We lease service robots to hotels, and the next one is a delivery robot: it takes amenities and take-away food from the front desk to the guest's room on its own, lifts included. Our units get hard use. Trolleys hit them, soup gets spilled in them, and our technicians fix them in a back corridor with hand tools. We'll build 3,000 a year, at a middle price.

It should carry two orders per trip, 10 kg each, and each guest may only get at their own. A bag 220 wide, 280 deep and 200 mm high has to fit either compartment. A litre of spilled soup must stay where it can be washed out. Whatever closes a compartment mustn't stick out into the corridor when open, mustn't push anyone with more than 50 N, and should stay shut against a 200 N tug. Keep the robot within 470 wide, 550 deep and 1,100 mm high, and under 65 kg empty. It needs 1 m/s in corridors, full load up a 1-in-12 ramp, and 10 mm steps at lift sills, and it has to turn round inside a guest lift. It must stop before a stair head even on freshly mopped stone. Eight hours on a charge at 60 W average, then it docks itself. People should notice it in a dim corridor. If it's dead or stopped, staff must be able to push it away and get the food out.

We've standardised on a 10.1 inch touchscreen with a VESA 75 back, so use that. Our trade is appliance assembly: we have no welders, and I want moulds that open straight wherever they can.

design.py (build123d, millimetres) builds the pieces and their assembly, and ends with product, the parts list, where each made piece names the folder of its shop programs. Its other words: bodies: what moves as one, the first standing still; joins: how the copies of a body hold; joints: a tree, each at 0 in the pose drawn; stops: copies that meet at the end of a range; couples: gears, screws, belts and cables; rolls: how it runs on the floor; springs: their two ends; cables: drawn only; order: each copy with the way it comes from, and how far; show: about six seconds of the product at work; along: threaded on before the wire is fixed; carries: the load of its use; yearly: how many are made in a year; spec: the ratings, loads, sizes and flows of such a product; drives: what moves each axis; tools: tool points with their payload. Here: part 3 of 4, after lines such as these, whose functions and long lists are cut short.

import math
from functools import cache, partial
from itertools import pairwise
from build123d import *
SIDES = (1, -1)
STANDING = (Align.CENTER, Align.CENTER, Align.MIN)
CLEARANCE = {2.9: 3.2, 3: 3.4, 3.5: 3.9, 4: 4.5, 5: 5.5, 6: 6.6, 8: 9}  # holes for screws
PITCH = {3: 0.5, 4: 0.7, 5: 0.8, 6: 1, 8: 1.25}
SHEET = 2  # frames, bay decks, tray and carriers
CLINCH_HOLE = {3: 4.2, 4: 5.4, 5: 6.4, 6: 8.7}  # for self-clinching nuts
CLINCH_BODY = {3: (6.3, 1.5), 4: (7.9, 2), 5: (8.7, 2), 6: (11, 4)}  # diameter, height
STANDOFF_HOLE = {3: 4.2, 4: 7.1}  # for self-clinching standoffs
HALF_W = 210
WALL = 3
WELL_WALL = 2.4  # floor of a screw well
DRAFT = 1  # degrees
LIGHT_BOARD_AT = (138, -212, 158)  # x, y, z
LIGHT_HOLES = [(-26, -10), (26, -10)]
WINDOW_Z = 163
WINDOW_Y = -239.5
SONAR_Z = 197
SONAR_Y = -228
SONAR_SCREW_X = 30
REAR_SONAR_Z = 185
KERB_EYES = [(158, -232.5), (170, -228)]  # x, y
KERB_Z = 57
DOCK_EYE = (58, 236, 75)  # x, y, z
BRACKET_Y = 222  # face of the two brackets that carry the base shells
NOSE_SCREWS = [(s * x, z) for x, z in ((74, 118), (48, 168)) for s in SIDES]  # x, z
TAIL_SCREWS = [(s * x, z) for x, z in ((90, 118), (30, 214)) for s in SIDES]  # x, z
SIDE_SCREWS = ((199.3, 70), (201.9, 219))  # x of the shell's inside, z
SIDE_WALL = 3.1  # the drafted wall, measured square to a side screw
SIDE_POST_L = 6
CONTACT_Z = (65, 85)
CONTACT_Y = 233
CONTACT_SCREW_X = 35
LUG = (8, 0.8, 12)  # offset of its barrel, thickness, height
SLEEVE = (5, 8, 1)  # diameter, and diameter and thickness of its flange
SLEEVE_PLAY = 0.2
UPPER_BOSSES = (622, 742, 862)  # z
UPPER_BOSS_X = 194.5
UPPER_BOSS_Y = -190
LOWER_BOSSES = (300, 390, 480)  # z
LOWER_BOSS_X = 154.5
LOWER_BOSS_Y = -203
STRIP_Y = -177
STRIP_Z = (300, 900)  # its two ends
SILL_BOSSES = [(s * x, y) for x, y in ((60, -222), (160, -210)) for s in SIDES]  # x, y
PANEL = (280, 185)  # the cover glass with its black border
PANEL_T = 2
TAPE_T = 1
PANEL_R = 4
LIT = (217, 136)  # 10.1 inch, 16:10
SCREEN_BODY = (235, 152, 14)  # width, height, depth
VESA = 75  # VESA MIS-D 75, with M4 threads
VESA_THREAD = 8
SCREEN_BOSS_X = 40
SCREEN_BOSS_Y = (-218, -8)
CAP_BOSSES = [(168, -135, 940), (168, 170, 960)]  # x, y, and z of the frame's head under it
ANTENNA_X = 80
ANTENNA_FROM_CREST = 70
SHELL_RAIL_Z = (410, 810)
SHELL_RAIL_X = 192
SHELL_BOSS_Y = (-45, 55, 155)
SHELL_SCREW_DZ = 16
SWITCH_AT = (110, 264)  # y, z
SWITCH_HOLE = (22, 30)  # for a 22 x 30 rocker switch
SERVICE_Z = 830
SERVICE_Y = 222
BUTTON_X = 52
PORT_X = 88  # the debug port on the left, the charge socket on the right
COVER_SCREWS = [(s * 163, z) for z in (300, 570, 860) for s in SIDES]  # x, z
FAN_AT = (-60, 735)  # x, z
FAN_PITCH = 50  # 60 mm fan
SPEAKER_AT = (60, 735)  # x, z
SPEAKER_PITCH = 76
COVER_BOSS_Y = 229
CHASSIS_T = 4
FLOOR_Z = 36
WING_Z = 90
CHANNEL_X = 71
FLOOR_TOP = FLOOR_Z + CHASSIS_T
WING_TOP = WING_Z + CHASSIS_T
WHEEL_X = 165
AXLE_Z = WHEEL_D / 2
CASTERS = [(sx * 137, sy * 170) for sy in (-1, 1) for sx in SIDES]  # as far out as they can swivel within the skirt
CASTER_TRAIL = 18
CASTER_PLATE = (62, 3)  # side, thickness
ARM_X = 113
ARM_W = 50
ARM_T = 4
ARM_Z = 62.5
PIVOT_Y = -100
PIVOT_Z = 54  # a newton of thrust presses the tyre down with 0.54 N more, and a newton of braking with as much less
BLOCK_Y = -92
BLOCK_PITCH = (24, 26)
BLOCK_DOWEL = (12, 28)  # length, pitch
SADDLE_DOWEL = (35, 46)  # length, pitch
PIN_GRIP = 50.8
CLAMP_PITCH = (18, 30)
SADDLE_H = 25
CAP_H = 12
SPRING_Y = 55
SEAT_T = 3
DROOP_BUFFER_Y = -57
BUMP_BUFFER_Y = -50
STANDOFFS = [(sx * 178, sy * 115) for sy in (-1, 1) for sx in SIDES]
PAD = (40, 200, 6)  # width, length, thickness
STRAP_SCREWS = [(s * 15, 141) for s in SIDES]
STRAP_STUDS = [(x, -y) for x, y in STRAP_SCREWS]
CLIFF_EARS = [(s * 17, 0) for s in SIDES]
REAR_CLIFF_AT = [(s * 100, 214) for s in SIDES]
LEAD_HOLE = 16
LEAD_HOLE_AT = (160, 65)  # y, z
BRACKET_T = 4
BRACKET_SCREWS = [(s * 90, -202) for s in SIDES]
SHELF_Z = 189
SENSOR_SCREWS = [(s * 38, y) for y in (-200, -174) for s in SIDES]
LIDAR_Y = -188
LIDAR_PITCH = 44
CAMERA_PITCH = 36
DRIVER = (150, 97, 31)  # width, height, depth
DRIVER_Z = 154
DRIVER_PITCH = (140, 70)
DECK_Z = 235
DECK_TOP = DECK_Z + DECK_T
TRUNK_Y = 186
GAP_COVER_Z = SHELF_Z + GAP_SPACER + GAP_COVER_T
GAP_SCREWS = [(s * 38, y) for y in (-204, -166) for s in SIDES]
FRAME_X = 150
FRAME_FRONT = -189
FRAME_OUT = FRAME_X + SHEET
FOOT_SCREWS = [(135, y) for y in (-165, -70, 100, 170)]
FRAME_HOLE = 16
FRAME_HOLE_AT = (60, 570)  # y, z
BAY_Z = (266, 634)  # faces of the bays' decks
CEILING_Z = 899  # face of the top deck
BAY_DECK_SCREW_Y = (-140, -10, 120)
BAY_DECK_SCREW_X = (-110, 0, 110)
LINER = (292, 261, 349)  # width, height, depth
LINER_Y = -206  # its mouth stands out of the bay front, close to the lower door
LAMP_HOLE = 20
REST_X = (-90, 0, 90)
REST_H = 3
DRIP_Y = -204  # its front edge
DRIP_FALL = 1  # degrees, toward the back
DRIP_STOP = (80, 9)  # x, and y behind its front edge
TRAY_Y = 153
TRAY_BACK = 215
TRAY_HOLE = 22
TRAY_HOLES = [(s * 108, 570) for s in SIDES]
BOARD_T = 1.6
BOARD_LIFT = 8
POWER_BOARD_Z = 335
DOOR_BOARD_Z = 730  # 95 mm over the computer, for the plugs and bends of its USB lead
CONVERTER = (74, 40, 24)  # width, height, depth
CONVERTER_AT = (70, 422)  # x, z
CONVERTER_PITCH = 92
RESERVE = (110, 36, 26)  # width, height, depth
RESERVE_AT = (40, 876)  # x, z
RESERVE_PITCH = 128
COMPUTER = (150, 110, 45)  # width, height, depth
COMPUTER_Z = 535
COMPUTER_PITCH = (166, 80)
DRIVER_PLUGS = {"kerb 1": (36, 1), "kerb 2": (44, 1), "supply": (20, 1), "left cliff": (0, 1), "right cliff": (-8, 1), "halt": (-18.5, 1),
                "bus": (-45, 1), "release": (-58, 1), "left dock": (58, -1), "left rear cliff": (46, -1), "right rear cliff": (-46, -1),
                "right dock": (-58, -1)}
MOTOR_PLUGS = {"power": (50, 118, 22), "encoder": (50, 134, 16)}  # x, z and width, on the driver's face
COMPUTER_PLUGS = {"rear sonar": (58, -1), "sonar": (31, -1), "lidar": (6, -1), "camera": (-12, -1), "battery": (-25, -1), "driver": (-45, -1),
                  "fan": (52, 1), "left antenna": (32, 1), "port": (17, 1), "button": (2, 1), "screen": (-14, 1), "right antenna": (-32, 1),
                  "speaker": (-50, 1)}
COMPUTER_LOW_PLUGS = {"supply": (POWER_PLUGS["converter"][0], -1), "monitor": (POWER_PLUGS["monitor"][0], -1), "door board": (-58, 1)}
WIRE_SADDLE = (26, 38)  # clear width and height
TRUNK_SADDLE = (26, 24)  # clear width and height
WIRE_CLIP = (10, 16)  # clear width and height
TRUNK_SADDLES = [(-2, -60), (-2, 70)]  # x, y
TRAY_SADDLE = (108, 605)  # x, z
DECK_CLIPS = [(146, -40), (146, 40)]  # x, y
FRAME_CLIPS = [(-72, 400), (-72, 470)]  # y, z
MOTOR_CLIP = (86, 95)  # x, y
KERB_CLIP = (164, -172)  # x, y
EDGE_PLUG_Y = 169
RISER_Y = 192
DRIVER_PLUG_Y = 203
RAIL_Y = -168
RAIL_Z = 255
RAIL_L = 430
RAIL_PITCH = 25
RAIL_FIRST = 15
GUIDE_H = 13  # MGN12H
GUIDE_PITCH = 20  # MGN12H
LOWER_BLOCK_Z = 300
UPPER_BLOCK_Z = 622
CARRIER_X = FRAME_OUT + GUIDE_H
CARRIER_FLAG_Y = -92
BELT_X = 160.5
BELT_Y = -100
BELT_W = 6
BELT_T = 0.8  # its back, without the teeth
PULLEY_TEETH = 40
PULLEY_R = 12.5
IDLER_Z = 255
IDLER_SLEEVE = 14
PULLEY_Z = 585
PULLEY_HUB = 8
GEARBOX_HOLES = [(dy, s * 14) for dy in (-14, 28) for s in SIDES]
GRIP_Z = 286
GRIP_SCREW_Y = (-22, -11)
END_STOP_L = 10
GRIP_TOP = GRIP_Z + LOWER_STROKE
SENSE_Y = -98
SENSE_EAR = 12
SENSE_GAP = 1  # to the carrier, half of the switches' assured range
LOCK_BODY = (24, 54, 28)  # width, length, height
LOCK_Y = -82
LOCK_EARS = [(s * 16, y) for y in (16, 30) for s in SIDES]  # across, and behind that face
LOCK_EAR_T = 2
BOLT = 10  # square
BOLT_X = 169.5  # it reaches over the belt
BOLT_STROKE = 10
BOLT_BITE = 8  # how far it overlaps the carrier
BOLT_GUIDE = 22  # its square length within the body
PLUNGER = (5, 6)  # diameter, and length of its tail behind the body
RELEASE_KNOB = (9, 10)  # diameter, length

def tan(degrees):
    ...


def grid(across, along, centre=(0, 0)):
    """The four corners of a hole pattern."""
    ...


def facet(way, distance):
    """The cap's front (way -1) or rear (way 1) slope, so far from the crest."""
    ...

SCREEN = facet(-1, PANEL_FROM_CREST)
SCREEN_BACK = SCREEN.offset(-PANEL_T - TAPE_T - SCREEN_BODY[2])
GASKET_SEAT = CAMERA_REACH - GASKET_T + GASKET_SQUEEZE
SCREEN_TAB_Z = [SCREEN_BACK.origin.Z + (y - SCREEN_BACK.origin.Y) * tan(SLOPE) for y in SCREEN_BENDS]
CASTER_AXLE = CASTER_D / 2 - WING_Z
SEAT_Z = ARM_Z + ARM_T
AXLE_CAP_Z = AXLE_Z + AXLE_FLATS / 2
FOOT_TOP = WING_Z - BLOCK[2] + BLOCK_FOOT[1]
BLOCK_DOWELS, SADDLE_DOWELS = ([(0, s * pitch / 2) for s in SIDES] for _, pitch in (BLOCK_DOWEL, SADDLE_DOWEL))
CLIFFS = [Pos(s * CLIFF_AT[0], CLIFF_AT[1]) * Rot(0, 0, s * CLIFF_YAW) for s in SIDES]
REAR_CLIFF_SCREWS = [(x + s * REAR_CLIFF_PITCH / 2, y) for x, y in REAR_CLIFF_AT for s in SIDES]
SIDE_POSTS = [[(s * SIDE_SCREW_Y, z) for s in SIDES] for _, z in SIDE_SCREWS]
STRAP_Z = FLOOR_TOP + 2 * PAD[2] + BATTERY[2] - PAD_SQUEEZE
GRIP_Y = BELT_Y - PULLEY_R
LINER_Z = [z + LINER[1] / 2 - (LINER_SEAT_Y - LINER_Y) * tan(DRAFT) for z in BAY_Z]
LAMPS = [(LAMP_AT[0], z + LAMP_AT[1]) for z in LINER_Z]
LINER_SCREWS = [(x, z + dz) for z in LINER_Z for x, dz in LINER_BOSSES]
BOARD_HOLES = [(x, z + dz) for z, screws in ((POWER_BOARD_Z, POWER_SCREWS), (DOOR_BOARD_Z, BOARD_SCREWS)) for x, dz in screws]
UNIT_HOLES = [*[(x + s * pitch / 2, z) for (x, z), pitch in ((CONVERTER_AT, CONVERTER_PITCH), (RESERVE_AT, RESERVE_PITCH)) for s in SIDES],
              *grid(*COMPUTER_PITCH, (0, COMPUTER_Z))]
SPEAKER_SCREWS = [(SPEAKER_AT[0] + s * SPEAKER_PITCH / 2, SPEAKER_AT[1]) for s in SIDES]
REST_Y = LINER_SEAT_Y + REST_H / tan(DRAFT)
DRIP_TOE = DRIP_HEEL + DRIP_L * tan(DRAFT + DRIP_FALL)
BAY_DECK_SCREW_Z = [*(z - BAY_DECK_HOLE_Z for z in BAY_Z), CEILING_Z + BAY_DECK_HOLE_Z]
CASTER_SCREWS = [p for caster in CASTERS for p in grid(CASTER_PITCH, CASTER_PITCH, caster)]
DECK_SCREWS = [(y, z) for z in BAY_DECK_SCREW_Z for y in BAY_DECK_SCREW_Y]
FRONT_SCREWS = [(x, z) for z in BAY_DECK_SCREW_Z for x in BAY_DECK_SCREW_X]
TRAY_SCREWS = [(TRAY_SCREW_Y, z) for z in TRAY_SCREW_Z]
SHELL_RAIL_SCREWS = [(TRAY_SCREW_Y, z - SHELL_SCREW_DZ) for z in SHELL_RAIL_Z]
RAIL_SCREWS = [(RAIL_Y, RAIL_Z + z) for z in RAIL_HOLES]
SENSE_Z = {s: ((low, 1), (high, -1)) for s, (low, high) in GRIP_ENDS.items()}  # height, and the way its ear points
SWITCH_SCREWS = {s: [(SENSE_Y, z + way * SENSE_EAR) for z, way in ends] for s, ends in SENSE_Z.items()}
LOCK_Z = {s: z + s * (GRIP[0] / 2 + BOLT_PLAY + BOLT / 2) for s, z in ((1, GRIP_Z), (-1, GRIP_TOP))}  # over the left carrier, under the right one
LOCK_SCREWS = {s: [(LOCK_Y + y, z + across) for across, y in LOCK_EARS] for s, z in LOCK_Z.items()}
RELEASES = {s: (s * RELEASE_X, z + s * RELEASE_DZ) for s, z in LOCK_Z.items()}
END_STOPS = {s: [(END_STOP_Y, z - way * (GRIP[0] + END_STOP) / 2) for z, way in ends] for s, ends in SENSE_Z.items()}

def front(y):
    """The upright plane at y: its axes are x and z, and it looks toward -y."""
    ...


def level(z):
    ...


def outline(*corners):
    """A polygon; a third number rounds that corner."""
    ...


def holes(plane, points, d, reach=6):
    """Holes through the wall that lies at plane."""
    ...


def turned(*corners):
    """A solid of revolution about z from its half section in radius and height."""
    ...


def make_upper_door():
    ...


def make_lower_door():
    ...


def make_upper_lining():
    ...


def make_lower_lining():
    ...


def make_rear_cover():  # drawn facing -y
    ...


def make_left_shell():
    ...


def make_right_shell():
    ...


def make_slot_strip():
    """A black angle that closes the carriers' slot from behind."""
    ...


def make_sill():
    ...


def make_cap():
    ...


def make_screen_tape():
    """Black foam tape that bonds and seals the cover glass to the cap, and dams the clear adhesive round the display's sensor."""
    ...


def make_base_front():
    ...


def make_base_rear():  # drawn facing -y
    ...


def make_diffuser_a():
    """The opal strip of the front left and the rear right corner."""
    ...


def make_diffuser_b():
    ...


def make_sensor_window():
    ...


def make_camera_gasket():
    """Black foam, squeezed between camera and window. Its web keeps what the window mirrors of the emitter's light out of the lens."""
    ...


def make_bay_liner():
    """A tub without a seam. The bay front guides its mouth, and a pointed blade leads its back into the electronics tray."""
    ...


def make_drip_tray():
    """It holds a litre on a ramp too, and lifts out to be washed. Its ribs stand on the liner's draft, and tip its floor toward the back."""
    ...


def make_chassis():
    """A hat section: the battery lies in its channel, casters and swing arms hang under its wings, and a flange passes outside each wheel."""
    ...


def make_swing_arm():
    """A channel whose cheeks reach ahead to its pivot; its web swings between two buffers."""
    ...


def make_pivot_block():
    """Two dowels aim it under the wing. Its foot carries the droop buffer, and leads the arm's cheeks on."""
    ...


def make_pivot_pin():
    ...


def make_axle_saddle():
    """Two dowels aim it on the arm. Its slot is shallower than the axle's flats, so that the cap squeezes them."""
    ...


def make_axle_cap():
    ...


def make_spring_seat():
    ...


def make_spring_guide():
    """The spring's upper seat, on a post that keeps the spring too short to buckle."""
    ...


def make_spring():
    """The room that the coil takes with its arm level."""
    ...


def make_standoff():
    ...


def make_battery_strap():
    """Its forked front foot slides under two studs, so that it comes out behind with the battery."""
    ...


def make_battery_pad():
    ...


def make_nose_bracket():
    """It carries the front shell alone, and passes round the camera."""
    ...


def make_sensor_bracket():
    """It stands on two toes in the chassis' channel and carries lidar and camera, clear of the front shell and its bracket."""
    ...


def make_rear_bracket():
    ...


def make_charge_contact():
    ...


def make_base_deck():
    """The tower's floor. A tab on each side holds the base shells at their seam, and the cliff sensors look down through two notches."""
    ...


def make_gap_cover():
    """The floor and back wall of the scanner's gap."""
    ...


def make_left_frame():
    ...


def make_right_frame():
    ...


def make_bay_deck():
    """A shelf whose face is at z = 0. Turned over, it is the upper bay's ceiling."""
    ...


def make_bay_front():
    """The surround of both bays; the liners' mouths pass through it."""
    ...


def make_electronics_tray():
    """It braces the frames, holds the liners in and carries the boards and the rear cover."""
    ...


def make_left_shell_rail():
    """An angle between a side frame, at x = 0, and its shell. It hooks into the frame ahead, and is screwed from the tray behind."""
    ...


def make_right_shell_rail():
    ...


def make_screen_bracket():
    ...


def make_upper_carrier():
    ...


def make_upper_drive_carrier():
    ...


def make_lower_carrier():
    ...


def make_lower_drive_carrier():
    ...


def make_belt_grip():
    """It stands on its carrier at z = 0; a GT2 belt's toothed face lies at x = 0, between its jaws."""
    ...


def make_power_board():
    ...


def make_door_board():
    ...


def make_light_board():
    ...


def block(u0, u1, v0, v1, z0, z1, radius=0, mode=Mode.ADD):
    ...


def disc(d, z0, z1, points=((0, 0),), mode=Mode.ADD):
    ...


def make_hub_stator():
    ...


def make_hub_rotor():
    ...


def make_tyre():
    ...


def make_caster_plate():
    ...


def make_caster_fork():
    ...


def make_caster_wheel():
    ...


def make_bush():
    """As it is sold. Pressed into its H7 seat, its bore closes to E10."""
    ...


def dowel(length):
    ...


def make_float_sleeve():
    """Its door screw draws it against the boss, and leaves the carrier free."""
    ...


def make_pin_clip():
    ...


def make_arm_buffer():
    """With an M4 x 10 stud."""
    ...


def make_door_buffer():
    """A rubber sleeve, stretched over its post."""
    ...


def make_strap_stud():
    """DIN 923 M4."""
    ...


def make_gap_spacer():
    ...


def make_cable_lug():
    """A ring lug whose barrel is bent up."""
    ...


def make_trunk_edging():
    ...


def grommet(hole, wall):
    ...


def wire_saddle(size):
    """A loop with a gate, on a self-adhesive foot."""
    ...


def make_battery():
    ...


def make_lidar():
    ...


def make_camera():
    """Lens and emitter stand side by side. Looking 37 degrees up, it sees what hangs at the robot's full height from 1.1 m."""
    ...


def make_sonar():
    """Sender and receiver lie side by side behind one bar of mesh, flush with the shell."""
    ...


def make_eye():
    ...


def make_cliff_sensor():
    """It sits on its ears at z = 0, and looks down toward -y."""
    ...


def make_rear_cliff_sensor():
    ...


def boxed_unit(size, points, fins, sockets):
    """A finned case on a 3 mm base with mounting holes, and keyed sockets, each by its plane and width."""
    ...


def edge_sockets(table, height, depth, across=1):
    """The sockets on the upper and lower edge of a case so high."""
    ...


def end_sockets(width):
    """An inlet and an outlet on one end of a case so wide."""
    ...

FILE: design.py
def make_wheel_driver():
    _, height, depth = DRIVER
    motors = [(Plane((s * x, z - DRIVER_Z, depth)), width) for x, z, width in MOTOR_PLUGS.values() for s in SIDES]
    return boxed_unit((DRIVER[0] - 24, height, depth), grid(*DRIVER_PITCH), 9,
                      motors + edge_sockets(DRIVER_PLUGS, height, BRACKET_Y - BRACKET_T - DRIVER_PLUG_Y))


def make_computer():
    rows = ((COMPUTER_PLUGS, RISER_Y), (COMPUTER_LOW_PLUGS, EDGE_PLUG_Y))
    return boxed_unit(COMPUTER, grid(*COMPUTER_PITCH), 17,
                      [socket for table, y in rows for socket in edge_sockets(table, COMPUTER[1], y - TRAY_Y - SHEET, -1)])


def make_converter():
    return boxed_unit(CONVERTER, [(s * CONVERTER_PITCH / 2, 0) for s in SIDES], 8, end_sockets(CONVERTER[0]))


def make_reserve_battery():
    return boxed_unit(RESERVE, [(s * RESERVE_PITCH / 2, 0) for s in SIDES], 0, end_sockets(RESERVE[0]))


def make_touchscreen():
    """Its sensor stands in the tape's window, and is bonded to the cover glass all over, so that a finger works it through 2 mm of glass."""
    w, h, depth = SCREEN_BODY
    with BuildPart() as part:
        block(-w / 2, w / 2, -h / 2, h / 2, 0, depth, 3)
        block(-LIT[0] / 2, LIT[0] / 2, -LIT[1] / 2, LIT[1] / 2, depth, depth + TAPE_T)
        disc(4, 0, VESA_THREAD, grid(VESA, VESA), Mode.SUBTRACT)
    return part.part


def make_black_panel():
    """One unbroken cover glass over the picture and its black border."""
    with BuildPart() as part:
        with BuildSketch():
            RectangleRounded(*PANEL, PANEL_R)
        extrude(amount=PANEL_T)
    return part.part


def make_antenna():
    with BuildPart() as part:
        block(-35, 35, -8, 8, -1, 0, 1)
    return part.part


def make_rail():
    with BuildPart() as part:
        block(-6, 6, 0, RAIL_L, 0, 8)
        for s in SIDES:
            block(s * 5, s * 7, 0, RAIL_L, 5, 7, mode=Mode.SUBTRACT)
        with Locations(*[(0, y, 8) for y in range(RAIL_FIRST, RAIL_L, RAIL_PITCH)]):
            CounterBoreHole(1.75, 3, 4.5, 8)
    return part.part


def make_guide_block():
    with BuildPart() as part:
        block(-13.5, 13.5, -22.7, 22.7, 3, GUIDE_H)
        block(-6.03, 6.03, -23, 23, 0, 8.03, mode=Mode.SUBTRACT)
        for s in SIDES:
            block(s * 5.03, s * 7, -22.7, 22.7, 5.03, 6.97)
        disc(3, GUIDE_H - 3.5, GUIDE_H, grid(GUIDE_PITCH, GUIDE_PITCH), Mode.SUBTRACT)
    return part.part


def make_door_motor():
    with BuildPart() as part:
        block(-20, 38, -20, 20, -30, 0, 4)
        with Locations(Plane.YZ.offset(38).location * Pos(0, -16.5)):
            Cylinder(15.5, 57, align=STANDING)
            Cylinder(13, 70, align=STANDING)
        disc(6.06, -20, 0, mode=Mode.SUBTRACT)
        disc(3, -7, 0, GEARBOX_HOLES, Mode.SUBTRACT)
    return part.part


def make_door_motor_shaft():
    with BuildPart() as part:
        disc(6, -19.95, 21)
        block(2.5, 4, -4, 4, 5, 21, mode=Mode.SUBTRACT)
    return part.part


def toothed_wheel(bore):
    w = BELT_W / 2 + 0.5
    with BuildPart() as part:
        with BuildSketch():
            Circle(PULLEY_R)
            with PolarLocations(PULLEY_R - 0.2, PULLEY_TEETH):
                Rectangle(1.1, 1.1, mode=Mode.SUBTRACT)
        extrude(amount=w, both=True)
        disc(2 * PULLEY_R + 4, -w - 1, -w)
        disc(2 * PULLEY_R + 4, w, w + 1)
        disc(bore, -w - 1, w + 1, mode=Mode.SUBTRACT)
    return part.part


def make_pulley():
    """Its rim is driven through a friction pack, so that a hand can always push a door away."""
    with BuildPart() as part:
        add(toothed_wheel(6))
        disc(18, 4.5, 11.5)
        disc(24, 11.5, 17.5)
        disc(6, 4.5, 17.5, mode=Mode.SUBTRACT)
        with Locations(Plane.YZ.location * Pos(0, PULLEY_HUB)):
            Cylinder(2, 10, align=STANDING, mode=Mode.SUBTRACT)
    return part.part


def make_idler():
    return toothed_wheel(10.04)


def make_idler_sleeve():
    seat = FRAME_OUT - BELT_X
    return turned((2.55, seat), (6, seat), (6, -4.55), (5, -4.55), (5, 4.55), (6, 4.55), (6, seat + IDLER_SLEEVE), (2.55, seat + IDLER_SLEEVE))


def make_belt():
    with BuildPart() as part:
        with BuildSketch():
            SlotCenterToCenter(PULLEY_Z - IDLER_Z, 2 * (PULLEY_R + BELT_T), rotation=90)
            SlotCenterToCenter(PULLEY_Z - IDLER_Z, 2 * PULLEY_R, rotation=90, mode=Mode.SUBTRACT)
        extrude(amount=BELT_W / 2, both=True)
    return part.part


def make_end_switch():
    with BuildPart() as part:
        block(-5, 5, -5, 5, 0, GUIDE_H - SENSE_GAP, 1)
        block(-5, 5, 0, SENSE_EAR + 5, 0, 3, 1)
        holes(Plane.XY, [(0, SENSE_EAR)], CLEARANCE[3])
    return part.part


def make_door_lock():
    """It stands on its frame at z = 0, and its bolt comes out toward -y. Coil and return spring lie behind the bolt."""
    (w, length, h), axis, half = LOCK_BODY, BOLT_X - FRAME_OUT, BOLT / 2 + 0.05
    (ear, first), (_, last) = LOCK_EARS[0], LOCK_EARS[-1]
    with BuildPart() as part:
        block(-w / 2, w / 2, 0, length, 0, h, 2)
        block(-ear - 4, ear + 4, first - 4, last + 4, 0, LOCK_EAR_T, 2)
        block(-half, half, 0, BOLT_GUIDE + BOLT_STROKE, axis - half, axis + half, mode=Mode.SUBTRACT)
        holes(front(length), [(0, axis)], PLUNGER[0] + 0.1, length)
        holes(Plane.XY, LOCK_EARS, CLEARANCE[3])
    return part.part


def make_lock_bolt():
    """A closing door pushes it aside by its bevel. Its tail has a collar, and an eye for the release cord."""
    (d, tail), half, tip, end = PLUNGER, BOLT / 2, CARRIER_FLAG_Y - BOLT_BITE - LOCK_Y, LOCK_BODY[1]
    axis = BOLT_X - FRAME_OUT
    with BuildPart() as part:
        side = outline((half, tip), (half - 1, tip), (-half, tip + BOLT - 1), (-half, BOLT_GUIDE), (half, BOLT_GUIDE))
        extrude(level(axis) * side, amount=half, both=True)
        for across, start, stop in ((d, BOLT_GUIDE, end + tail), (d + 3, end, end + 1)):
            with BuildSketch(front(stop)):
                with Locations((0, axis)):
                    Circle(across / 2)
            extrude(amount=stop - start)
        holes(Plane.YZ, [(end + tail - 2, axis)], 1.5)
    return part.part

def make_release_knob():
    """It lies behind the rear cover, out of a guest's reach."""
    d, length = RELEASE_KNOB
    return turned((0.5, 0), (d / 4, 0), (d / 4, length / 2), (d / 2, length / 2 + 1), (d / 2, length, 2), (0.5, length))


def make_fan():
    with BuildPart() as part:
        block(-30, 30, -30, 30, -15, 0, 4)
        disc(57, -15, 0, mode=Mode.SUBTRACT)
        disc(24, -15, -1)
        with Locations((0, 0, -14)):
            Box(58, 3, 2)
            Box(3, 58, 2)
        with Locations((0, 0, -7)), PolarLocations(19, 7):
            Box(17, 11, 1, rotation=(40, 0, 0))
        holes(Plane.XY, grid(FAN_PITCH, FAN_PITCH), CLEARANCE[3.5], 15)
    return part.part


def make_speaker():
    with BuildPart() as part:
        block(-44, 44, -8, 8, -3, 0, 4)
        block(-32, 32, -20, 20, -20, 0, 5)
        disc(34, -2, 0, mode=Mode.SUBTRACT)
        holes(Plane.XY, [(s * SPEAKER_PITCH / 2, 0) for s in SIDES], CLEARANCE[3.5])
    return part.part


def make_stop_button():
    return turned((0, -14), (11, -14), (11, 0), (15, 0), (15, 6), (9, 7), (9, 12), (19, 14), (19, 21, 4), (0, 23))


def make_stop_contacts():
    with BuildPart() as part:
        disc(30, -12, 0)
        block(-15, 15, -20, 20, -38, -12, 2)
        disc(22, -12, 0, mode=Mode.SUBTRACT)
    return part.part


def make_push_button():
    return turned((0, -30), (9.5, -30), (9.5, 0), (11, 0), (11, 1), (10, 2), (7.5, 2), (7.5, 1.5), (0, 1.5))


def make_debug_port():
    with BuildPart() as part:
        add(turned((0, -20), (6, -20), (6, 0), (8, 0), (8, 1.5), (0, 1.5)))
        block(-4.2, 4.2, -1.3, 1.3, -5, 2, 1.2, Mode.SUBTRACT)
    return part.part


def make_charge_socket():
    """For a 5.5 x 2.1 plug."""
    return turned((0, -13), (3.25, -13), (3.25, -8), (4, -8), (4, 0), (5, 0), (5, 2), (2.8, 2), (2.8, -7), (1, -7), (1, 1), (0, 1))


def panel_nut(d):
    with BuildPart() as part:
        with BuildSketch():
            RegularPolygon(d / 2 + 2, 6, major_radius=False)
            Circle(d / 2, mode=Mode.SUBTRACT)
        extrude(amount=3)
    return part.part


def make_main_switch():
    w, h = SWITCH_HOLE[0] / 2 - 0.1, SWITCH_HOLE[1] / 2 - 0.1
    with BuildPart() as part:
        block(-w, w, -h, h, -22, 0, 1.2)
        block(-w - 1.6, w + 1.6, -h - 1.6, h + 1.6, 0, 2, 2)
        extrude(Plane.YZ * outline((-12, 2), (12, 2), (12, 5), (0, 3)), amount=8.5, both=True)
        for s in SIDES:  # its two catches
            extrude(Plane.YZ * outline((s * h, -WALL), (s * (h + 0.6), -WALL), (s * h, -WALL - 8)), amount=4, both=True)
    return part.part


def make_bay_lamp():
    r = LAMP_HOLE / 2
    return turned((0, -WALL - 7), (r - 0.3, -WALL - 7), (r + 0.45, -WALL), (r, -WALL), (r, 0), (r + 3, 0), (r + 3, 1.5), (r - 2, 4), (0, 4))


def make_rubber_foot():
    return turned((0, -REST_H), (4.2, -REST_H), (5, 0), (0, 0))


def clinch_nut(d):
    shank, (body, height) = CLINCH_HOLE[d] / 2, CLINCH_BODY[d]
    return turned((d / 2, -0.9), (shank, -0.9), (shank, 0), (body / 2, 0), (body / 2, height), (d / 2, height))


def clinch_standoff(d, length):
    """Its sheet's far face is at z = 0."""
    return turned((d / 2, 0), (STANDOFF_HOLE[d] / 2, 0), (STANDOFF_HOLE[d] / 2, length), (d / 2, length))


@cache
def make_screw(size):
    """A screw by its catalogue name, with its recess."""
    standard, thread = size.split()
    d, length = map(float, thread.lstrip("M").split("x"))
    r = d / 2
    tip_r, point = (0.1 * d, 0.8 * d) if standard == "TAPPING" else (0.8 * r, 0.1 * d)
    shank = [(0, -length), (tip_r, -length), (r, point - length)]
    head_r = {"ISO4762": {3: 2.75, 5: 4.25, 6: 5, 8: 6.5}, "ISO7380": {3: 2.85, 4: 3.8, 5: 4.75, 6: 5.25}, "TAPPING": {2.9: 2.75, 3.5: 3.3},
              "ISO4026": {4: 2}}[standard][d]
    top = {"ISO4762": d, "ISO7380": 0.55 * d, "TAPPING": 0.83 * d, "ISO4026": 0}[standard]
    head = {"ISO4762": [(head_r, 0), (head_r, 0.9 * top), (0.9 * head_r, top)],
            "ISO7380": [(head_r, 0), (head_r, 0.15 * top), (0.85 * head_r, 0.55 * top), (0.45 * head_r, top)],
            "TAPPING": [(head_r, 0), (head_r, 0.55 * top), (0.68 * head_r, top)], "ISO4026": []}[standard]
    with BuildPart() as part:
        add(turned(*shank, (r, 0), *head, (0, top)))
        with BuildSketch(level(top)):
            if standard == "TAPPING":
                Rectangle(d, 0.2 * d)
                Rectangle(0.2 * d, d)
            else:
                RegularPolygon({"ISO4762": 0.4, "ISO7380": 0.31, "ISO4026": 0.25}[standard] * d, 6, major_radius=False)
        extrude(amount=-0.4 * d, mode=Mode.SUBTRACT)
    return part.part


# ---------------------------------------------------------------- where things sit

UP, DOWN, AHEAD, BEHIND, LEFT, RIGHT = (0, 0, 1), (0, 0, -1), (0, -1, 0), (0, 1, 0), (1, 0, 0), (-1, 0, 0)
REAR = Rot(0, 0, 180)
ENDS = (Pos(), REAR)
DRIVES = ((-1, "upper", GRIP_TOP), (1, "lower", GRIP_Z))  # side, door and height of each belt grip


def seat(at, way, across=None):
    """A place whose z axis points that way."""
    return Plane(at, x_dir=across, z_dir=way).location


def on_level(z, points, way):
    return [seat((x, y, z), way) for x, y in points]


def on_front(y, points, way):
    return [seat((x, y, z), way, LEFT) for x, z in points]


def on_flanks(x, points, way=1, sides=SIDES):
    """The same places on both sides, facing outward (way 1) or inward (way -1)."""
    return [seat((s * x, y, z), (s * way, 0, 0), BEHIND) for s in sides for y, z in points]


def turned_round(places):
    return [REAR * place for place in places]


def beside(s, x, y, z):
    """A place on side s whose z axis points outward and whose y axis points up."""
    return seat((s * x, y, z), (s, 0, 0), (0, s, 0))


def both(points):
    return [(s * x, y) for s in SIDES for x, y in points]


def on_liner_floor(x, y, z):
    """A point on the floor of the liner whose middle is at z."""
    return x, y, z - LINER[1] / 2 + WALL + (y - LINER_Y) * tan(DRAFT)


ARMS = [Pos(s * ARM_X, PIVOT_Y, PIVOT_Z) for s in SIDES]
HUBS = [beside(s, WHEEL_X, 0, AXLE_Z) for s in SIDES]
SPRINGS = both([(ARM_X, SPRING_Y)])
CASTER_PLACES = [Pos(x, y, WING_Z) for x, y in CASTERS]
DRIVE_SIDES = [s for s, _, _ in DRIVES]
MOTORS = on_flanks(FRAME_X, [(BELT_Y, PULLEY_Z)], 1, DRIVE_SIDES)
PULLEYS = on_flanks(BELT_X, [(BELT_Y, PULLEY_Z)], 1, DRIVE_SIDES)
IDLERS = on_flanks(BELT_X, [(BELT_Y, IDLER_Z)], 1, DRIVE_SIDES)
LIGHT_BOARDS = [end * seat((s * LIGHT_BOARD_AT[0], LIGHT_BOARD_AT[1] + BOARD_T, LIGHT_BOARD_AT[2]), AHEAD, LEFT) for end in ENDS for s in SIDES]
TRAY_FACE, BOARD_Y = TRAY_Y + SHEET, TRAY_Y + SHEET + BOARD_LIFT
BUSHES = [arm * seat((s * (ARM_W / 2 - ARM_T), 0, 0), (s, 0, 0)) for arm in ARMS for s in SIDES]
PIN_CLIPS = [seat((s * (ARM_X - PIN_GRIP / 2 - 0.05), PIVOT_Y, PIVOT_Z), (-s, 0, 0), DOWN) for s in SIDES]
SIDE_PADS = [beside(-s, CHASSIS_T - CHANNEL_X, 0, LEAD_HOLE_AT[1]) * Rot(0, 0, 90) for s in SIDES]
FRAMES, BRACKET_BACK = ("Left frame-1", "Right frame-1"), BRACKET_Y - BRACKET_T
LUGS = on_front(CONTACT_Y, [(0, z) for z in CONTACT_Z], AHEAD)
WIRE_CLIPS = [*[seat((x, y, DECK_Z), DOWN, LEFT) for x, y in both(DECK_CLIPS)], *on_flanks(FRAME_OUT, FRAME_CLIPS),
              *[Pos(x, y, WING_TOP) for x, y in (*both([MOTOR_CLIP]), KERB_CLIP)]]
END_SWITCHES = [seat((s * FRAME_OUT, SENSE_Y, z), (s, 0, 0), (0, s * way, 0)) for s in SIDES for z, way in SENSE_Z[s]]
LOCKS = [beside(s, FRAME_OUT, LOCK_Y, LOCK_Z[s]) * Rot(0, 0, -90 * s) for s in DRIVE_SIDES]
SLOT_STRIPS = [seat((s * (HALF_W - WALL), STRIP_Y, sum(STRIP_Z) / 2), (0, 0, s), (s, 0, 0)) for s in SIDES]
BUTTONS = [(s * BUTTON_X, SERVICE_Z) for s in SIDES]
ARM_BUFFERS = on_level(FOOT_TOP, both([(ARM_X, DROOP_BUFFER_Y)]), UP) + on_level(WING_Z, both([(ARM_X, BUMP_BUFFER_Y)]), DOWN)
POST_PLACES = [place for (x, _), points in zip(SIDE_SCREWS, SIDE_POSTS) for place in on_flanks(x - SIDE_POST_L, points)]
SONARS = [end * seat((0, SONAR_Y, z), AHEAD, LEFT) for end, z in zip(ENDS, (SONAR_Z, REAR_SONAR_Z))]
DRIP_TRAYS = [Pos(on_liner_floor(0, DRIP_Y, z)) * Rot(-DRIP_FALL, 0, 0) * Pos(0, 0, DRIP_TOE) for z in LINER_Z]
DRIP_STOPS = [seat(on_liner_floor(s * DRIP_STOP[0], DRIP_Y + DRIP_STOP[1], z), (0, tan(DRAFT), -1)) for z in LINER_Z for s in SIDES]
DOOR_BOSSES = {"upper": (UPPER_BOSS_X, UPPER_BOSS_Y, UPPER_BOSSES), "lower": (LOWER_BOSS_X, LOWER_BOSS_Y, LOWER_BOSSES)}
DRIVEN_SEATS, FLOATING_SEATS = ({name: on_front(DOOR_BOSSES[name][1], [(way * s * DOOR_BOSSES[name][0], z) for z in DOOR_BOSSES[name][2]], BEHIND)
                                 for s, name, _ in DRIVES} for way in SIDES)
DOOR_SCREWS = {name: [place * Pos(0, 0, SHEET) for place in DRIVEN_SEATS[name]]
               + [place * Pos(0, 0, SHEET + SLEEVE_PLAY + SLEEVE[2]) for place in FLOATING_SEATS[name]] for name in DOOR_BOSSES}

SCREWS = {
    "Caster screw": ("ISO7380 M6x12", on_level(WING_Z - CASTER_PLATE[1], CASTER_SCREWS, DOWN)),
    "Cliff sensor screw": ("ISO7380 M3x6", [cliff * Pos(*p, DECK_TOP + 2) for cliff in CLIFFS for p in CLIFF_EARS]),
    "Rear cliff sensor screw": ("ISO7380 M3x5", on_level(WING_Z - 2, REAR_CLIFF_SCREWS, DOWN)),
    "Block screw": ("ISO4762 M6x16", on_level(WING_TOP, both(grid(*BLOCK_PITCH, (ARM_X, BLOCK_Y))), UP)),
    "Axle screw": ("ISO4762 M6x50", on_level(AXLE_CAP_Z + CAP_H, both(grid(*CLAMP_PITCH, (ARM_X, 0))), UP)),
    "Seat screw": ("ISO7380 M6x12", on_level(ARM_Z, SPRINGS, DOWN)),
    "Guide screw": ("ISO7380 M6x12", on_level(DECK_TOP, SPRINGS, UP)),
    "Standoff screw": ("ISO4762 M8x20", on_level(WING_Z, STANDOFFS, DOWN)),
    "Tower screw": ("ISO4762 M8x20", on_level(DECK_TOP, STANDOFFS, UP)),
    "Front bracket screw": ("ISO7380 M4x8", on_level(WING_Z, BRACKET_SCREWS, DOWN)),
    "Rear bracket screw": ("ISO7380 M4x8", turned_round(on_level(WING_Z, BRACKET_SCREWS, DOWN))),
    "Sensor bracket screw": ("ISO7380 M4x8", on_level(FLOOR_Z, SENSOR_SCREWS, DOWN)),
    "Strap screw": ("ISO7380 M4x10", on_level(FLOOR_Z, STRAP_SCREWS, DOWN)),
    "Lidar screw": ("ISO7380 M3x8", on_level(SHELF_Z - BRACKET_T, grid(LIDAR_PITCH, LIDAR_PITCH, (0, LIDAR_Y)), DOWN)),
    "Camera screw": ("ISO7380 M3x6", on_front(-BRACKET_Y - 2, both([(CAMERA_PITCH / 2, WINDOW_Z)]), AHEAD)),
    "Driver screw": ("ISO7380 M4x8", on_front(BRACKET_BACK - 3, grid(*DRIVER_PITCH, (0, DRIVER_Z)), AHEAD)),
    "Sonar screw": ("TAPPING 2.9x9.5", [sonar * seat((s * SONAR_SCREW_X, 0, -3), DOWN) for sonar in SONARS for s in SIDES]),
    "Light screw": ("TAPPING 2.9x9.5", [board * seat((*p, 0), DOWN) for board in LIGHT_BOARDS for p in LIGHT_HOLES]),
    "Nose screw": ("TAPPING 3.5x13", on_front(-BRACKET_BACK, NOSE_SCREWS, BEHIND)),
    "Tail screw": ("ISO7380 M4x8", on_front(BRACKET_Y + WELL_WALL, TAIL_SCREWS, BEHIND)),
    "Side screw": ("ISO7380 M4x8", [post * Pos(0, 0, SIDE_POST_L + SIDE_WALL) for post in POST_PLACES]),
    "Contact screw": ("ISO7380 M4x8", on_front(CONTACT_Y - WALL, both([(CONTACT_SCREW_X, z) for z in CONTACT_Z]), AHEAD)),
    "Lug screw": ("ISO7380 M4x6", [lug * Pos(0, 0, LUG[1]) for lug in LUGS]),
    "Deck screw": ("ISO7380 M4x8", on_flanks(FRAME_OUT, DECK_SCREWS)),
    "Front screw": ("ISO7380 M4x8", on_front(FRAME_FRONT - SHEET, FRONT_SCREWS, AHEAD)),
    "Foot screw": ("ISO7380 M4x8", on_level(DECK_Z, both(FOOT_SCREWS), DOWN)),
    "Sill screw": ("TAPPING 3.5x13", on_level(DECK_Z, SILL_BOSSES, DOWN)),
    "Gap cover screw": ("ISO7380 M3x6", on_level(GAP_COVER_Z, GAP_SCREWS, UP)),
    "Rail screw": ("ISO4762 M3x8", on_flanks(FRAME_OUT + 3.5, RAIL_SCREWS)),
    "Motor screw": ("ISO7380 M3x8", [motor * Pos(*p, SHEET) for motor in MOTORS for p in GEARBOX_HOLES]),
    "Pulley set screw": ("ISO4026 M4x6", [pulley * seat((8.5, 0, PULLEY_HUB), LEFT) for pulley in PULLEYS]),
    "Idler screw": ("ISO4762 M5x20", on_flanks(FRAME_OUT + IDLER_SLEEVE, [(BELT_Y, IDLER_Z)], 1, DRIVE_SIDES)),
    "Switch screw": ("ISO7380 M3x8", [place for s in SIDES for place in on_flanks(FRAME_OUT + 3, SWITCH_SCREWS[s], 1, [s])]),
    "Lock screw": ("ISO7380 M3x6", [lock * Pos(*p, LOCK_EAR_T) for lock in LOCKS for p in LOCK_EARS]),
    "Upper carrier screw": ("ISO7380 M3x5", on_flanks(CARRIER_X + SHEET, grid(GUIDE_PITCH, GUIDE_PITCH, (RAIL_Y, UPPER_BLOCK_Z)))),
    "Lower carrier screw": ("ISO7380 M3x5", on_flanks(CARRIER_X + SHEET, grid(GUIDE_PITCH, GUIDE_PITCH, (RAIL_Y, LOWER_BLOCK_Z)))),
    "Grip screw": ("TAPPING 2.9x9.5", [beside(s, CARRIER_X + SHEET, GRIP_Y + y, z) for s, _, z in DRIVES for y in GRIP_SCREW_Y]),
    "Upper door screw": ("TAPPING 3.5x13", DOOR_SCREWS["upper"]),
    "Lower door screw": ("TAPPING 3.5x13", DOOR_SCREWS["lower"]),
    "Screen screw": ("ISO7380 M4x8", [SCREEN_BACK.location * seat((*p, -SHEET), DOWN) for p in grid(VESA, VESA)]),
    "Screen bracket screw": ("TAPPING 2.9x9.5",
                             [seat((s * SCREEN_BOSS_X, y, z - SHEET), DOWN) for y, z in zip(SCREEN_BOSS_Y, SCREEN_TAB_Z) for s in SIDES]),
    "Cap screw": ("TAPPING 3.5x13", [seat((s * x, y, z - SHEET), DOWN) for s in SIDES for x, y, z in CAP_BOSSES]),
    "Shell screw": ("TAPPING 3.5x13", on_flanks(SHELL_RAIL_X - SHEET, [(y, z + SHELL_SCREW_DZ) for z in SHELL_RAIL_Z for y in SHELL_BOSS_Y], -1)),
    "Shell rail screw": ("ISO7380 M4x10", on_flanks(FRAME_X - SHEET, SHELL_RAIL_SCREWS, -1)),
    "Board screw": ("ISO7380 M3x6", on_front(BOARD_Y + BOARD_T, BOARD_HOLES, BEHIND)),
    "Unit screw": ("ISO7380 M4x8", on_front(TRAY_FACE + 3, UNIT_HOLES, BEHIND)),
    "Tray screw": ("ISO7380 M4x8", on_flanks(FRAME_OUT, TRAY_SCREWS)),
    "Liner screw": ("TAPPING 3.5x9.5", on_front(TRAY_FACE, LINER_SCREWS, BEHIND)),
    "Fan screw": ("TAPPING 3.5x25", turned_round(on_front(15 - COVER_BOSS_Y, grid(FAN_PITCH, FAN_PITCH, FAN_AT), BEHIND))),
    "Speaker screw": ("TAPPING 3.5x13", turned_round(on_front(3 - COVER_BOSS_Y, SPEAKER_SCREWS, BEHIND))),
    "Cover screw": ("ISO7380 M4x8", on_front(TRAY_BACK + WELL_WALL, COVER_SCREWS, BEHIND)),
}

LOCKED = [f"{name} screw" for name in (
    "Caster", "Block", "Axle", "Seat", "Guide", "Standoff", "Tower", "Front bracket", "Rear bracket", "Sensor bracket", "Strap", "Driver", "Deck",
    "Front", "Foot", "Rail", "Motor", "Pulley set", "Idler", "Lock", "Upper carrier", "Lower carrier")]


def clinched_sheets():
    """Each sheet with the thread and the places of the nuts that are pressed into it."""
    yield "Chassis-1", 6, on_level(WING_TOP, CASTER_SCREWS, UP)
    yield "Battery strap-1", 4, on_level(FLOOR_TOP + SHEET, STRAP_SCREWS, UP)
    for k, (s, side, frame) in enumerate(zip(SIDES, ("Left", "Right"), FRAMES), 1):
        yield f"Swing arm-{k}", 6, on_level(ARM_Z, grid(*CLAMP_PITCH, (s * ARM_X, 0)), DOWN)
        yield frame, 3, on_flanks(FRAME_X, RAIL_SCREWS + SWITCH_SCREWS[s] + LOCK_SCREWS[s], -1, [s])
        yield frame, 4, on_level(DECK_TOP + SHEET, [(s * x, y) for x, y in FOOT_SCREWS], UP)
        yield "Bay deck-1", 5, on_flanks(FRAME_X - SHEET, [(BELT_Y, IDLER_Z)], -1, [s])
        for n, point in enumerate(SHELL_RAIL_SCREWS, 1):
            yield f"{side} shell rail-{n}", 4, on_flanks(FRAME_OUT + SHEET, [point], 1, [s])
    for n, z in enumerate(BAY_DECK_SCREW_Z, 1):
        yield f"Bay deck-{n}", 4, on_front(FRAME_FRONT + SHEET, [(x, z) for x in BAY_DECK_SCREW_X], BEHIND)
        yield f"Bay deck-{n}", 4, on_flanks(FRAME_X - SHEET, [(y, z) for y in BAY_DECK_SCREW_Y], -1)
    yield "Electronics tray-1", 4, on_front(TRAY_Y, UNIT_HOLES, AHEAD) + on_front(TRAY_BACK - SHEET, COVER_SCREWS, AHEAD)
    yield "Electronics tray-1", 4, on_flanks(FRAME_X - SHEET, TRAY_SCREWS, -1)


NUTS = {d: [(sheet, place) for sheet, size, places in clinched_sheets() if size == d for place in places] for d in CLINCH_HOLE}
STOP_PLACES = [place for s in DRIVE_SIDES for place in on_flanks(FRAME_X, END_STOPS[s], 1, [s])]


def copies(piece, places):
    return [place * piece for place in places]


def fitted(name):
    size, places = SCREWS[name]
    return copies(make_screw(size), places)


if __name__ == "__main__":
    assembly = Compound(children=[
        make_chassis(),  # Chassis-1
        *copies(make_caster_plate(), CASTER_PLACES),  # Caster plate
        *copies(make_caster_fork(), CASTER_PLACES),  # Caster fork
        *copies(make_caster_wheel(), [c * seat((0, CASTER_TRAIL, CASTER_AXLE), LEFT) for c in CASTER_PLACES]),  # Caster wheel
        *copies(make_cliff_sensor(), [cliff * Pos(0, 0, DECK_TOP) for cliff in CLIFFS]),  # Cliff sensor
        *copies(make_rear_cliff_sensor(), [seat((x, y, WING_Z), DOWN, LEFT) for x, y in REAR_CLIFF_AT]),  # Rear cliff sensor
        *copies(clinch_standoff(4, SIDE_POST_L), POST_PLACES),  # Side post
        *copies(grommet(LEAD_HOLE, CHASSIS_T), on_flanks(CHANNEL_X, [LEAD_HOLE_AT], -1)),  # Chassis grommet
        *copies(make_pivot_block(), [Pos(s * ARM_X, BLOCK_Y, WING_Z) for s in SIDES]),  # Pivot block
        *copies(dowel(BLOCK_DOWEL[0]), on_level(WING_TOP, both([(ARM_X, BLOCK_Y + y) for _, y in BLOCK_DOWELS]), DOWN)),  # Block dowel
        *copies(make_pivot_pin(), on_flanks(ARM_X + PIN_GRIP / 2, [(PIVOT_Y, PIVOT_Z)], -1)),  # Pivot pin
        *copies(make_pin_clip(), PIN_CLIPS),  # Pin clip
        *copies(make_swing_arm(), ARMS),  # Swing arm
        *copies(make_bush(), BUSHES),  # Pivot bush
        *copies(make_axle_saddle(), [Pos(s * ARM_X, 0, SEAT_Z + SADDLE_H) for s in SIDES]),  # Axle saddle
        *copies(dowel(SADDLE_DOWEL[0]), on_level(ARM_Z, both([(ARM_X, y) for _, y in SADDLE_DOWELS]), UP)),  # Saddle dowel
        *copies(make_axle_cap(), [Pos(s * ARM_X, 0, AXLE_CAP_Z) for s in SIDES]),  # Axle cap
        *copies(make_hub_stator(), HUBS),  # Hub motor stator
        *copies(make_hub_rotor(), HUBS),  # Hub motor rotor
        *copies(make_tyre(), HUBS),  # Tyre
        *copies(make_spring_seat(), on_level(SEAT_Z, SPRINGS, UP)),  # Spring seat
        *copies(make_spring(), on_level(SEAT_Z + SEAT_T, SPRINGS, UP)),  # Suspension spring
        *copies(make_spring_guide(), on_level(DECK_Z, SPRINGS, DOWN)),  # Spring guide
        *copies(make_arm_buffer(), ARM_BUFFERS),  # Arm buffer
        *copies(make_standoff(), on_level(WING_TOP, STANDOFFS, UP)),  # Standoff
        Pos(0, 0, FLOOR_TOP + PAD[2]) * make_battery(),  # Battery-1
        *copies(make_battery_pad(), [Pos(0, 0, FLOOR_TOP), *SIDE_PADS, Pos(0, 0, STRAP_Z - PAD[2])]),  # Battery pad
        make_battery_strap(),  # Battery strap-1
        *copies(make_strap_stud(), on_level(FLOOR_TOP, STRAP_STUDS, UP)),  # Strap stud, thread lock
        *copies(wire_saddle(TRUNK_SADDLE), [seat((x, y, DECK_Z), DOWN, LEFT) for x, y in TRUNK_SADDLES]),  # Trunk saddle
        *copies(wire_saddle(WIRE_SADDLE), on_front(TRAY_FACE, both([TRAY_SADDLE]), BEHIND)),  # Wire saddle
        *copies(wire_saddle(WIRE_CLIP), WIRE_CLIPS),  # Wire clip
        make_nose_bracket(),  # Nose bracket-1
        make_sensor_bracket(),  # Sensor bracket-1
        Pos(0, LIDAR_Y, SHELF_Z) * make_lidar(),  # Lidar-1
        seat((0, -BRACKET_Y, WINDOW_Z), AHEAD, LEFT) * make_camera(),  # Camera-1
        seat((0, -BRACKET_Y - GASKET_SEAT, WINDOW_Z), AHEAD, LEFT) * make_camera_gasket(),  # Camera gasket-1
        REAR * make_rear_bracket(),  # Rear bracket-1
        seat((0, BRACKET_BACK, DRIVER_Z), AHEAD, LEFT) * make_wheel_driver(),  # Wheel driver-1
        make_base_front(),  # Base front-1
        REAR * make_base_rear(),  # Base rear-1
        *copies(make_diffuser_a(), ENDS),  # Diffuser A
        *copies(make_diffuser_b(), ENDS),  # Diffuser B
        *copies(make_light_board(), LIGHT_BOARDS),  # Light board
        seat((0, WINDOW_Y, WINDOW_Z), AHEAD, (1, 0, 1)) * make_sensor_window(),  # Sensor window-1
        *copies(make_sonar(), SONARS),  # Sonar
        *copies(make_eye(), [seat((x, y, KERB_Z), AHEAD) for x, y in KERB_EYES]),  # Kerb sensor
        *copies(make_eye(), [seat((s * DOCK_EYE[0], *DOCK_EYE[1:]), BEHIND) for s in SIDES]),  # Dock receiver
        *copies(make_charge_contact(), on_front(CONTACT_Y, [(0, z) for z in CONTACT_Z], BEHIND)),  # Charge contact
        *copies(make_cable_lug(), LUGS),  # Cable lug
        make_base_deck(),  # Base deck-1
        Pos(0, TRUNK_Y, DECK_Z) * make_trunk_edging(),  # Trunk edging-1
        *copies(make_gap_spacer(), on_level(SHELF_Z, GAP_SCREWS, UP)),  # Gap spacer
        make_gap_cover(),  # Gap cover-1
        make_sill(),  # Sill-1
        make_left_frame(),  # Left frame-1
        make_right_frame(),  # Right frame-1
        *copies(grommet(FRAME_HOLE, SHEET), on_flanks(FRAME_X, [FRAME_HOLE_AT])),  # Frame grommet
        *copies(make_bay_deck(), [*[Pos(0, 0, z) for z in BAY_Z], Pos(0, 0, CEILING_Z) * Rot(0, 180, 0)]),  # Bay deck
        make_bay_front(),  # Bay front-1
        *copies(make_rubber_foot(), [seat((x, REST_Y, z), DOWN) for z in BAY_Z for x in REST_X]),  # Liner rest
        *copies(make_bay_liner(), [Pos(0, LINER_Y, z) for z in LINER_Z]),  # Bay liner
        *copies(make_rubber_foot(), DRIP_STOPS),  # Drip tray stop
        *copies(make_drip_tray(), DRIP_TRAYS),  # Drip tray
        *copies(make_bay_lamp(), on_front(LINER_Y + LINER[2] - WALL, LAMPS, AHEAD)),  # Bay lamp
        *copies(make_rail(), [beside(s, FRAME_OUT, RAIL_Y, RAIL_Z) for s in SIDES]),  # Door rail
        *copies(make_guide_block(), [beside(s, FRAME_OUT, RAIL_Y, z) for z in (UPPER_BLOCK_Z, LOWER_BLOCK_Z) for s in SIDES]),  # Guide block
        *copies(make_door_motor(), MOTORS),  # Door motor
        *copies(make_door_motor_shaft(), MOTORS),  # Door motor shaft
        *copies(make_pulley(), PULLEYS),  # Pulley
        *copies(make_idler(), IDLERS),  # Idler
        *copies(make_idler_sleeve(), IDLERS),  # Idler sleeve
        *copies(make_belt(), on_flanks(BELT_X, [(BELT_Y, (IDLER_Z + PULLEY_Z) / 2)], 1, DRIVE_SIDES)),  # Door belt
        *copies(make_belt_grip(), [seat((s * CARRIER_X, GRIP_Y, z), (-s, 0, 0), BEHIND) for s, _, z in DRIVES]),  # Belt grip
        *copies(clinch_standoff(4, SHEET + END_STOP_L), STOP_PLACES),  # Stop post
        *copies(make_door_buffer(), [post * Pos(0, 0, SHEET) for post in STOP_PLACES]),  # Door buffer
        *copies(make_end_switch(), END_SWITCHES),  # End switch
        *copies(make_door_lock(), LOCKS),  # Door lock
        *copies(make_lock_bolt(), LOCKS),  # Lock bolt
        *copies(make_release_knob(), on_front(TRAY_BACK, [RELEASES[s] for s in DRIVE_SIDES], BEHIND)),  # Release knob
        make_upper_carrier(),  # Upper carrier-1
        make_upper_drive_carrier(),  # Upper drive carrier-1
        make_lower_carrier(),  # Lower carrier-1
        make_lower_drive_carrier(),  # Lower drive carrier-1
        make_upper_door(),  # Upper door-1
        make_lower_door(),  # Lower door-1
        make_upper_lining(),  # Upper door lining-1
        make_lower_lining(),  # Lower door lining-1
        *copies(make_float_sleeve(), FLOATING_SEATS["upper"] + FLOATING_SEATS["lower"]),  # Float sleeve
        make_cap(),  # Top cap-1
        SCREEN.offset(-PANEL_T - TAPE_T).location * make_screen_tape(),  # Screen tape-1
        SCREEN.offset(-PANEL_T).location * make_black_panel(),  # Black panel-1
        SCREEN_BACK.location * make_touchscreen(),  # Touchscreen-1
        make_screen_bracket(),  # Screen bracket-1

        *copies(make_antenna(), [facet(1, ANTENNA_FROM_CREST).location * Pos(s * ANTENNA_X, 0, -WALL) for s in SIDES]),  # Antenna
        make_left_shell(),  # Left shell-1
        make_right_shell(),  # Right shell-1
        *copies(make_left_shell_rail(), [Pos(FRAME_OUT, 0, z) for z in SHELL_RAIL_Z]),  # Left shell rail
        *copies(make_right_shell_rail(), [Pos(-FRAME_OUT, 0, z) for z in SHELL_RAIL_Z]),  # Right shell rail
        *copies(make_slot_strip(), SLOT_STRIPS),  # Slot strip
        beside(-1, HALF_W, *SWITCH_AT) * make_main_switch(),  # Main switch-1
        make_electronics_tray(),  # Electronics tray-1
        *copies(clinch_nut(3), [place for _, place in NUTS[3]]),  # Clinch nut M3
        *copies(clinch_nut(4), [place for _, place in NUTS[4]]),  # Clinch nut M4
        *copies(clinch_nut(5), [place for _, place in NUTS[5]]),  # Clinch nut M5
        *copies(clinch_nut(6), [place for _, place in NUTS[6]]),  # Clinch nut M6
        *copies(clinch_standoff(3, SHEET + BOARD_LIFT), on_front(TRAY_Y, BOARD_HOLES, BEHIND)),  # Board standoff
        *copies(grommet(TRAY_HOLE, SHEET), on_front(TRAY_Y, TRAY_HOLES + LAMPS, BEHIND)),  # Tray grommet
        seat((0, BOARD_Y, POWER_BOARD_Z), BEHIND, RIGHT) * make_power_board(),  # Power board-1
        seat((0, BOARD_Y, DOOR_BOARD_Z), BEHIND, RIGHT) * make_door_board(),  # Door board-1
        seat((CONVERTER_AT[0], TRAY_FACE, CONVERTER_AT[1]), BEHIND, RIGHT) * make_converter(),  # Converter-1
        seat((RESERVE_AT[0], TRAY_FACE, RESERVE_AT[1]), BEHIND, RIGHT) * make_reserve_battery(),  # Reserve battery-1
        seat((0, TRAY_FACE, COMPUTER_Z), BEHIND, RIGHT) * make_computer(),  # Computer-1
        REAR * make_rear_cover(),  # Rear cover-1
        *copies(make_fan(), turned_round(on_front(-COVER_BOSS_Y, [FAN_AT], AHEAD))),  # Fan
        *copies(make_speaker(), turned_round(on_front(-COVER_BOSS_Y, [SPEAKER_AT], AHEAD))),  # Speaker
        seat((0, SERVICE_Y, SERVICE_Z), BEHIND, RIGHT) * make_stop_button(),  # Emergency stop button-1
        seat((0, SERVICE_Y - WALL, SERVICE_Z), BEHIND, RIGHT) * make_stop_contacts(),  # Stop contact block-1
        *copies(make_push_button(), on_front(SERVICE_Y, BUTTONS, BEHIND)),  # Push button
        *copies(panel_nut(19), on_front(SERVICE_Y - WALL, BUTTONS, AHEAD)),  # Button nut
        seat((PORT_X, SERVICE_Y, SERVICE_Z), BEHIND, RIGHT) * make_debug_port(),  # Debug port-1
        seat((PORT_X, SERVICE_Y - WALL, SERVICE_Z), AHEAD) * panel_nut(12),  # Port nut-1
        seat((-PORT_X, SERVICE_Y, SERVICE_Z), BEHIND, RIGHT) * make_charge_socket(),  # Charge socket-1
        seat((-PORT_X, SERVICE_Y - WALL, SERVICE_Z), AHEAD) * panel_nut(8),  # Socket nut-1
        *fitted("Caster screw"),  # Caster screw, thread lock
        *fitted("Cliff sensor screw"),  # Cliff sensor screw
        *fitted("Rear cliff sensor screw"),  # Rear cliff sensor screw
        *fitted("Block screw"),  # Block screw, thread lock
        *fitted("Axle screw"),  # Axle screw, thread lock
        *fitted("Seat screw"),  # Seat screw, thread lock
        *fitted("Guide screw"),  # Guide screw, thread lock
        *fitted("Standoff screw"),  # Standoff screw, thread lock
        *fitted("Tower screw"),  # Tower screw, thread lock
        *fitted("Front bracket screw"),  # Front bracket screw, thread lock
        *fitted("Rear bracket screw"),  # Rear bracket screw, thread lock
        *fitted("Sensor bracket screw"),  # Sensor bracket screw, thread lock
        *fitted("Strap screw"),  # Strap screw, thread lock
        *fitted("Lidar screw"),  # Lidar screw
        *fitted("Camera screw"),  # Camera screw
        *fitted("Driver screw"),  # Driver screw, thread lock
        *fitted("Sonar screw"),  # Sonar screw
        *fitted("Light screw"),  # Light screw
        *fitted("Nose screw"),  # Nose screw
        *fitted("Tail screw"),  # Tail screw
        *fitted("Side screw"),  # Side screw
        *fitted("Contact screw"),  # Contact screw
        *fitted("Lug screw"),  # Lug screw
        *fitted("Deck screw"),  # Deck screw, thread lock
        *fitted("Front screw"),  # Front screw, thread lock
        *fitted("Foot screw"),  # Foot screw, thread lock
        *fitted("Sill screw"),  # Sill screw
        *fitted("Gap cover screw"),  # Gap cover screw
        *fitted("Rail screw"),  # Rail screw, thread lock
        *fitted("Motor screw"),  # Motor screw, thread lock
        *fitted("Pulley set screw"),  # Pulley set screw, thread lock
        *fitted("Idler screw"),  # Idler screw, thread lock
        *fitted("Switch screw"),  # Switch screw
        *fitted("Lock screw"),  # Lock screw, thread lock
        *fitted("Upper carrier screw"),  # Upper carrier screw, thread lock
        *fitted("Lower carrier screw"),  # Lower carrier screw, thread lock
        *fitted("Grip screw"),  # Grip screw
        *fitted("Upper door screw"),  # Upper door screw
        *fitted("Lower door screw"),  # Lower door screw
        *fitted("Screen screw"),  # Screen screw
        *fitted("Screen bracket screw"),  # Screen bracket screw
        *fitted("Cap screw"),  # Cap screw
        *fitted("Shell screw"),  # Shell screw
        *fitted("Shell rail screw"),  # Shell rail screw
        *fitted("Board screw"),  # Board screw
        *fitted("Unit screw"),  # Unit screw
        *fitted("Tray screw"),  # Tray screw
        *fitted("Liner screw"),  # Liner screw
        *fitted("Fan screw"),  # Fan screw
        *fitted("Speaker screw"),  # Speaker screw
        *fitted("Cover screw"),  # Cover screw
    ])


# ---------------------------------------------------------------- the product

WHITE, DARK, ZINC = "white plastic", "black paint", "zinc steel"
STEEL, STRONG_STEEL, COLD_ROLLED, TURNING_STEEL = "mild steel S235", "structural steel S355", "steel DC01", "free-cutting steel 11SMnPb30"
SHEET_ALLOY, BAR_ALLOY = "aluminium 5052-H32", "aluminium 6061-T6"
MADE = {
    **{name: ("ABS", WHITE) for name in ("Top cap", "Upper door", "Lower door", "Sill", "Left shell", "Right shell", "Rear cover", "Base front",
                                         "Base rear")},
    "Bay liner": ("ABS", "light grey plastic"),
    "Diffuser A": ("PC", "#b9ccff plastic"),
    "Diffuser B": ("PC", "#b9ccff plastic"),
    "Sensor window": ("acrylic", "#6e1c22 plastic"),
    "Screen tape": ("foam", "black foam"),
    "Slot strip": ("PVC", "black plastic"),
    "Belt grip": ("PA6-GF30", "black plastic"),
    "Battery pad": ("foam", "black foam"),
    **{name: (STEEL, DARK) for name in ("Chassis", "Swing arm", "Base deck")},
    **{name: (COLD_ROLLED, ZINC) for name in ("Battery strap", "Left frame", "Right frame", "Left shell rail", "Right shell rail")},
    **{name: (STRONG_STEEL, ZINC) for name in ("Sensor bracket", "Rear bracket")},
    **{name: (STRONG_STEEL, "blackened steel") for name in ("Upper carrier", "Upper drive carrier", "Lower carrier", "Lower drive carrier")},
    "Bay front": (COLD_ROLLED, "white paint"),
    "Gap cover": (SHEET_ALLOY, "light grey paint"),
    **{name: (SHEET_ALLOY, "aluminium") for name in ("Bay deck", "Electronics tray", "Screen bracket")},
    **{name: (BAR_ALLOY, "aluminium") for name in ("Pivot block", "Axle saddle", "Axle cap", "Spring seat", "Spring guide")},
    "Pivot pin": ("cold-heading steel C10C", "blackened steel"),
    "Standoff": (TURNING_STEEL, ZINC),
    "Suspension spring": ("spring steel", "blackened steel"),
    "Charge contact": ("brass C360", "nickel"),
    **{name: ("FR4", "green plastic") for name in ("Power board", "Door board", "Light board")},
    "Nose bracket": (STRONG_STEEL, ZINC),
    "Drip tray": ("PP", "light grey plastic"),
    **{name: ("ABS", WHITE) for name in ("Upper door lining", "Lower door lining")},
    "Camera gasket": ("foam", "black foam"),
}


def thread(d, points, z0, z1, male=False, pitch=None):
    return [{"male": male, "d": d, "pitch": pitch or PITCH[d], "from": [*p, z0], "to": [*p, z1]} for p in points]


def unit(bought, material, finish, grams, threads=(), **more):
    return {"bought": bought, "material": material, "finish": finish, "grams": grams, **({"threads": list(threads)} if threads else {}), **more}


HUB_MOTOR = ("brushless hub motor 24 V 200 W, 170 mm, 7 N m rated at 7 A, 15 N m peak at 15 A, 1024-line encoder and Hall sensors, "
             "power-off brake 8 N m, IP65")
